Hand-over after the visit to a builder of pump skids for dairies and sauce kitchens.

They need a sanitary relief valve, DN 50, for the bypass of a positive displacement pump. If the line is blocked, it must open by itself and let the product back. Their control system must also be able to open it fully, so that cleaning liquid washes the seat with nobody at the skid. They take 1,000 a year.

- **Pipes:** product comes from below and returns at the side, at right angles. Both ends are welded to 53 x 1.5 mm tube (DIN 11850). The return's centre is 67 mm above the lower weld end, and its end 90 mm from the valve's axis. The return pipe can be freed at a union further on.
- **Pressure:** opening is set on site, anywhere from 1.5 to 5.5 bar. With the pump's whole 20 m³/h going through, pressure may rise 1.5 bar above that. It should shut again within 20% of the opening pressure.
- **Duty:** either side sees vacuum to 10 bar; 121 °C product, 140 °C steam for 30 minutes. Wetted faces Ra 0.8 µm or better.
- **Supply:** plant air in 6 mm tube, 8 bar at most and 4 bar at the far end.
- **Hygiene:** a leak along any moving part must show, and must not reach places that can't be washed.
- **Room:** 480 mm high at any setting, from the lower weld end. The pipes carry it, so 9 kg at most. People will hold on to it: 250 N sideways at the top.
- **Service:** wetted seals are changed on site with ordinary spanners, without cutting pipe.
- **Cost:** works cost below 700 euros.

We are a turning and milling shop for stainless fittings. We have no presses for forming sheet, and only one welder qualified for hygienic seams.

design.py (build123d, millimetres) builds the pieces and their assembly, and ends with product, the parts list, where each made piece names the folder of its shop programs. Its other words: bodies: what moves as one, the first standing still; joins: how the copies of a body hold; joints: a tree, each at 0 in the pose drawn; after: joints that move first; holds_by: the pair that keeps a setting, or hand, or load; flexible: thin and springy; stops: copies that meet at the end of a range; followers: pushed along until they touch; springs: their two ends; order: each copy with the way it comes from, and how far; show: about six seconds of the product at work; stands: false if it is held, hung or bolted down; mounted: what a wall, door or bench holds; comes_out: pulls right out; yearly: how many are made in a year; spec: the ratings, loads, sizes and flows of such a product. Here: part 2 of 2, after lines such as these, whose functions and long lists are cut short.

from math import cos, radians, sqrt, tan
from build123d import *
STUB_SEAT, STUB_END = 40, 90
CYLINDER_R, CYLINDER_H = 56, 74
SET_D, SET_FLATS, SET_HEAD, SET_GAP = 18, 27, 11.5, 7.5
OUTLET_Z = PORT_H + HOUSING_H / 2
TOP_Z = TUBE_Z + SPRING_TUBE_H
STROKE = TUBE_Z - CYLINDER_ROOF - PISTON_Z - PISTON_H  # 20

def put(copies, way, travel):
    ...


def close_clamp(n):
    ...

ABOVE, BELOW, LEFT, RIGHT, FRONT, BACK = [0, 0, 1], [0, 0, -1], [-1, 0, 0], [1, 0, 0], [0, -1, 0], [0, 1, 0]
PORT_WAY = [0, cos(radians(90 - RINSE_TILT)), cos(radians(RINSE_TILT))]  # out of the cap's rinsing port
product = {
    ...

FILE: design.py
    "order": [
        {"put": ["Bottom port-1"]},
        put("Housing O-ring-1", ABOVE, 25),
        {"group": "housing", "steps": [{"put": ["Housing-1"]}, put("Outlet stub-1", RIGHT, 20)]},
        put("@housing", ABOVE, 40),
        *close_clamp(1),
        {"group": "actuator", "steps": [
            {"put": ["Cylinder-1"]},
            put("Spring tube-1", ABOVE, 20),
            put("Spring stop-1", BELOW, 180),
            put("Spring-1", BELOW, 170),
            {"group": "piston", "steps": [{"put": ["Piston-1"]}, put("Piston O-ring-1", ABOVE, 15), put("Hub O-ring-1", ABOVE, 15),
                                          put("Actuator shaft-1", BELOW, 25), put("Circlip-1", ABOVE, 10)]},
            put("@piston", BELOW, 60),  # bore, shaft and O-rings are greased
            {"group": "cover", "steps": [{"put": ["Base cover-1"]}, put("Rod O-ring-1", ABOVE, 25), put("Shaft guide-1", ABOVE, 15),
                                         put("Scraper-1", BELOW, 15), put("Cover O-ring-1", ABOVE, 15)]},
            put("@cover", BELOW, 85),
            put("Snap ring-1", BELOW, 70),  # the cover is pressed 6 further in for this, and then drawn back onto the ring
            put("Sealing washer-1", RIGHT, 10),
            put("Air fitting-1", RIGHT, 15),
            put("Setting screw-1", ABOVE, 65),  # greased; only started here, and set last against a gauge
            put("Lantern-1", BELOW, 70),  # its key in the cylinder's notch
            put([f"Lantern screw-{n}" for n in (1, 2, 3, 4)], BELOW, 25),
            {"group": "cap", "steps": [{"put": ["Housing cap-1"]}, put("Stem bush-1", BELOW, 30), put("Stem seal-1", BELOW, 15), put("Housing O-ring-2", BELOW, 15),
                                       put("Rinse fitting-1", PORT_WAY, 15)]},
            put("@cap", BELOW, 25),
            {"group": "plug", "steps": [{"put": ["Plug-1"]}, put("Seat seal-1", BELOW, 15)]},
            put("@plug", BELOW, 75)]},  # screwed in with thread locker, to 20 Nm
        put("@actuator", ABOVE, 70),  # with the plug lifted by air
        *close_clamp(2),
    ],
    "show": [
        {"move": {"lift": STROKE}, "seconds": 1.2},
        {"move": {"lift": 0}, "seconds": 1},
        {"move": {"setting": -720}, "seconds": 1.6},
        {"move": {"lift": STROKE}, "seconds": 1.2},
        {"move": {"lift": 0}, "seconds": 1},
    ],
    "stands": False,
    "mounted": ["Bottom port-1"],  # the outlet stub is welded into the line as well
    "spec": {
        "size": [None, 2 * CYLINDER_R, TOP_Z + SET_GAP + SET_HEAD],
        "grams": 7500,
        "loads": [{"in": "Housing-1", "bar": 10}, {"in": "Cylinder-1", "bar": 8},
                  {"on": "Spring tube-1", "newtons": 250, "way": BACK, "at": [0, 0, TOP_Z]}, *[{"joint": f"nut {n}", "newton_metres": 5} for n in (1, 2)]],
        # 10 bar is what the passage bears; the plug holds back only the set pressure.
        "flows": [{"of": "milk", "bar": 10, "in": [0, 0, 3], "out": [STUB_END - 3, 0, OUTLET_Z], "open": {"lift": STROKE}, "shut": {"lift": 0}, "bore": 40}],
    },
}
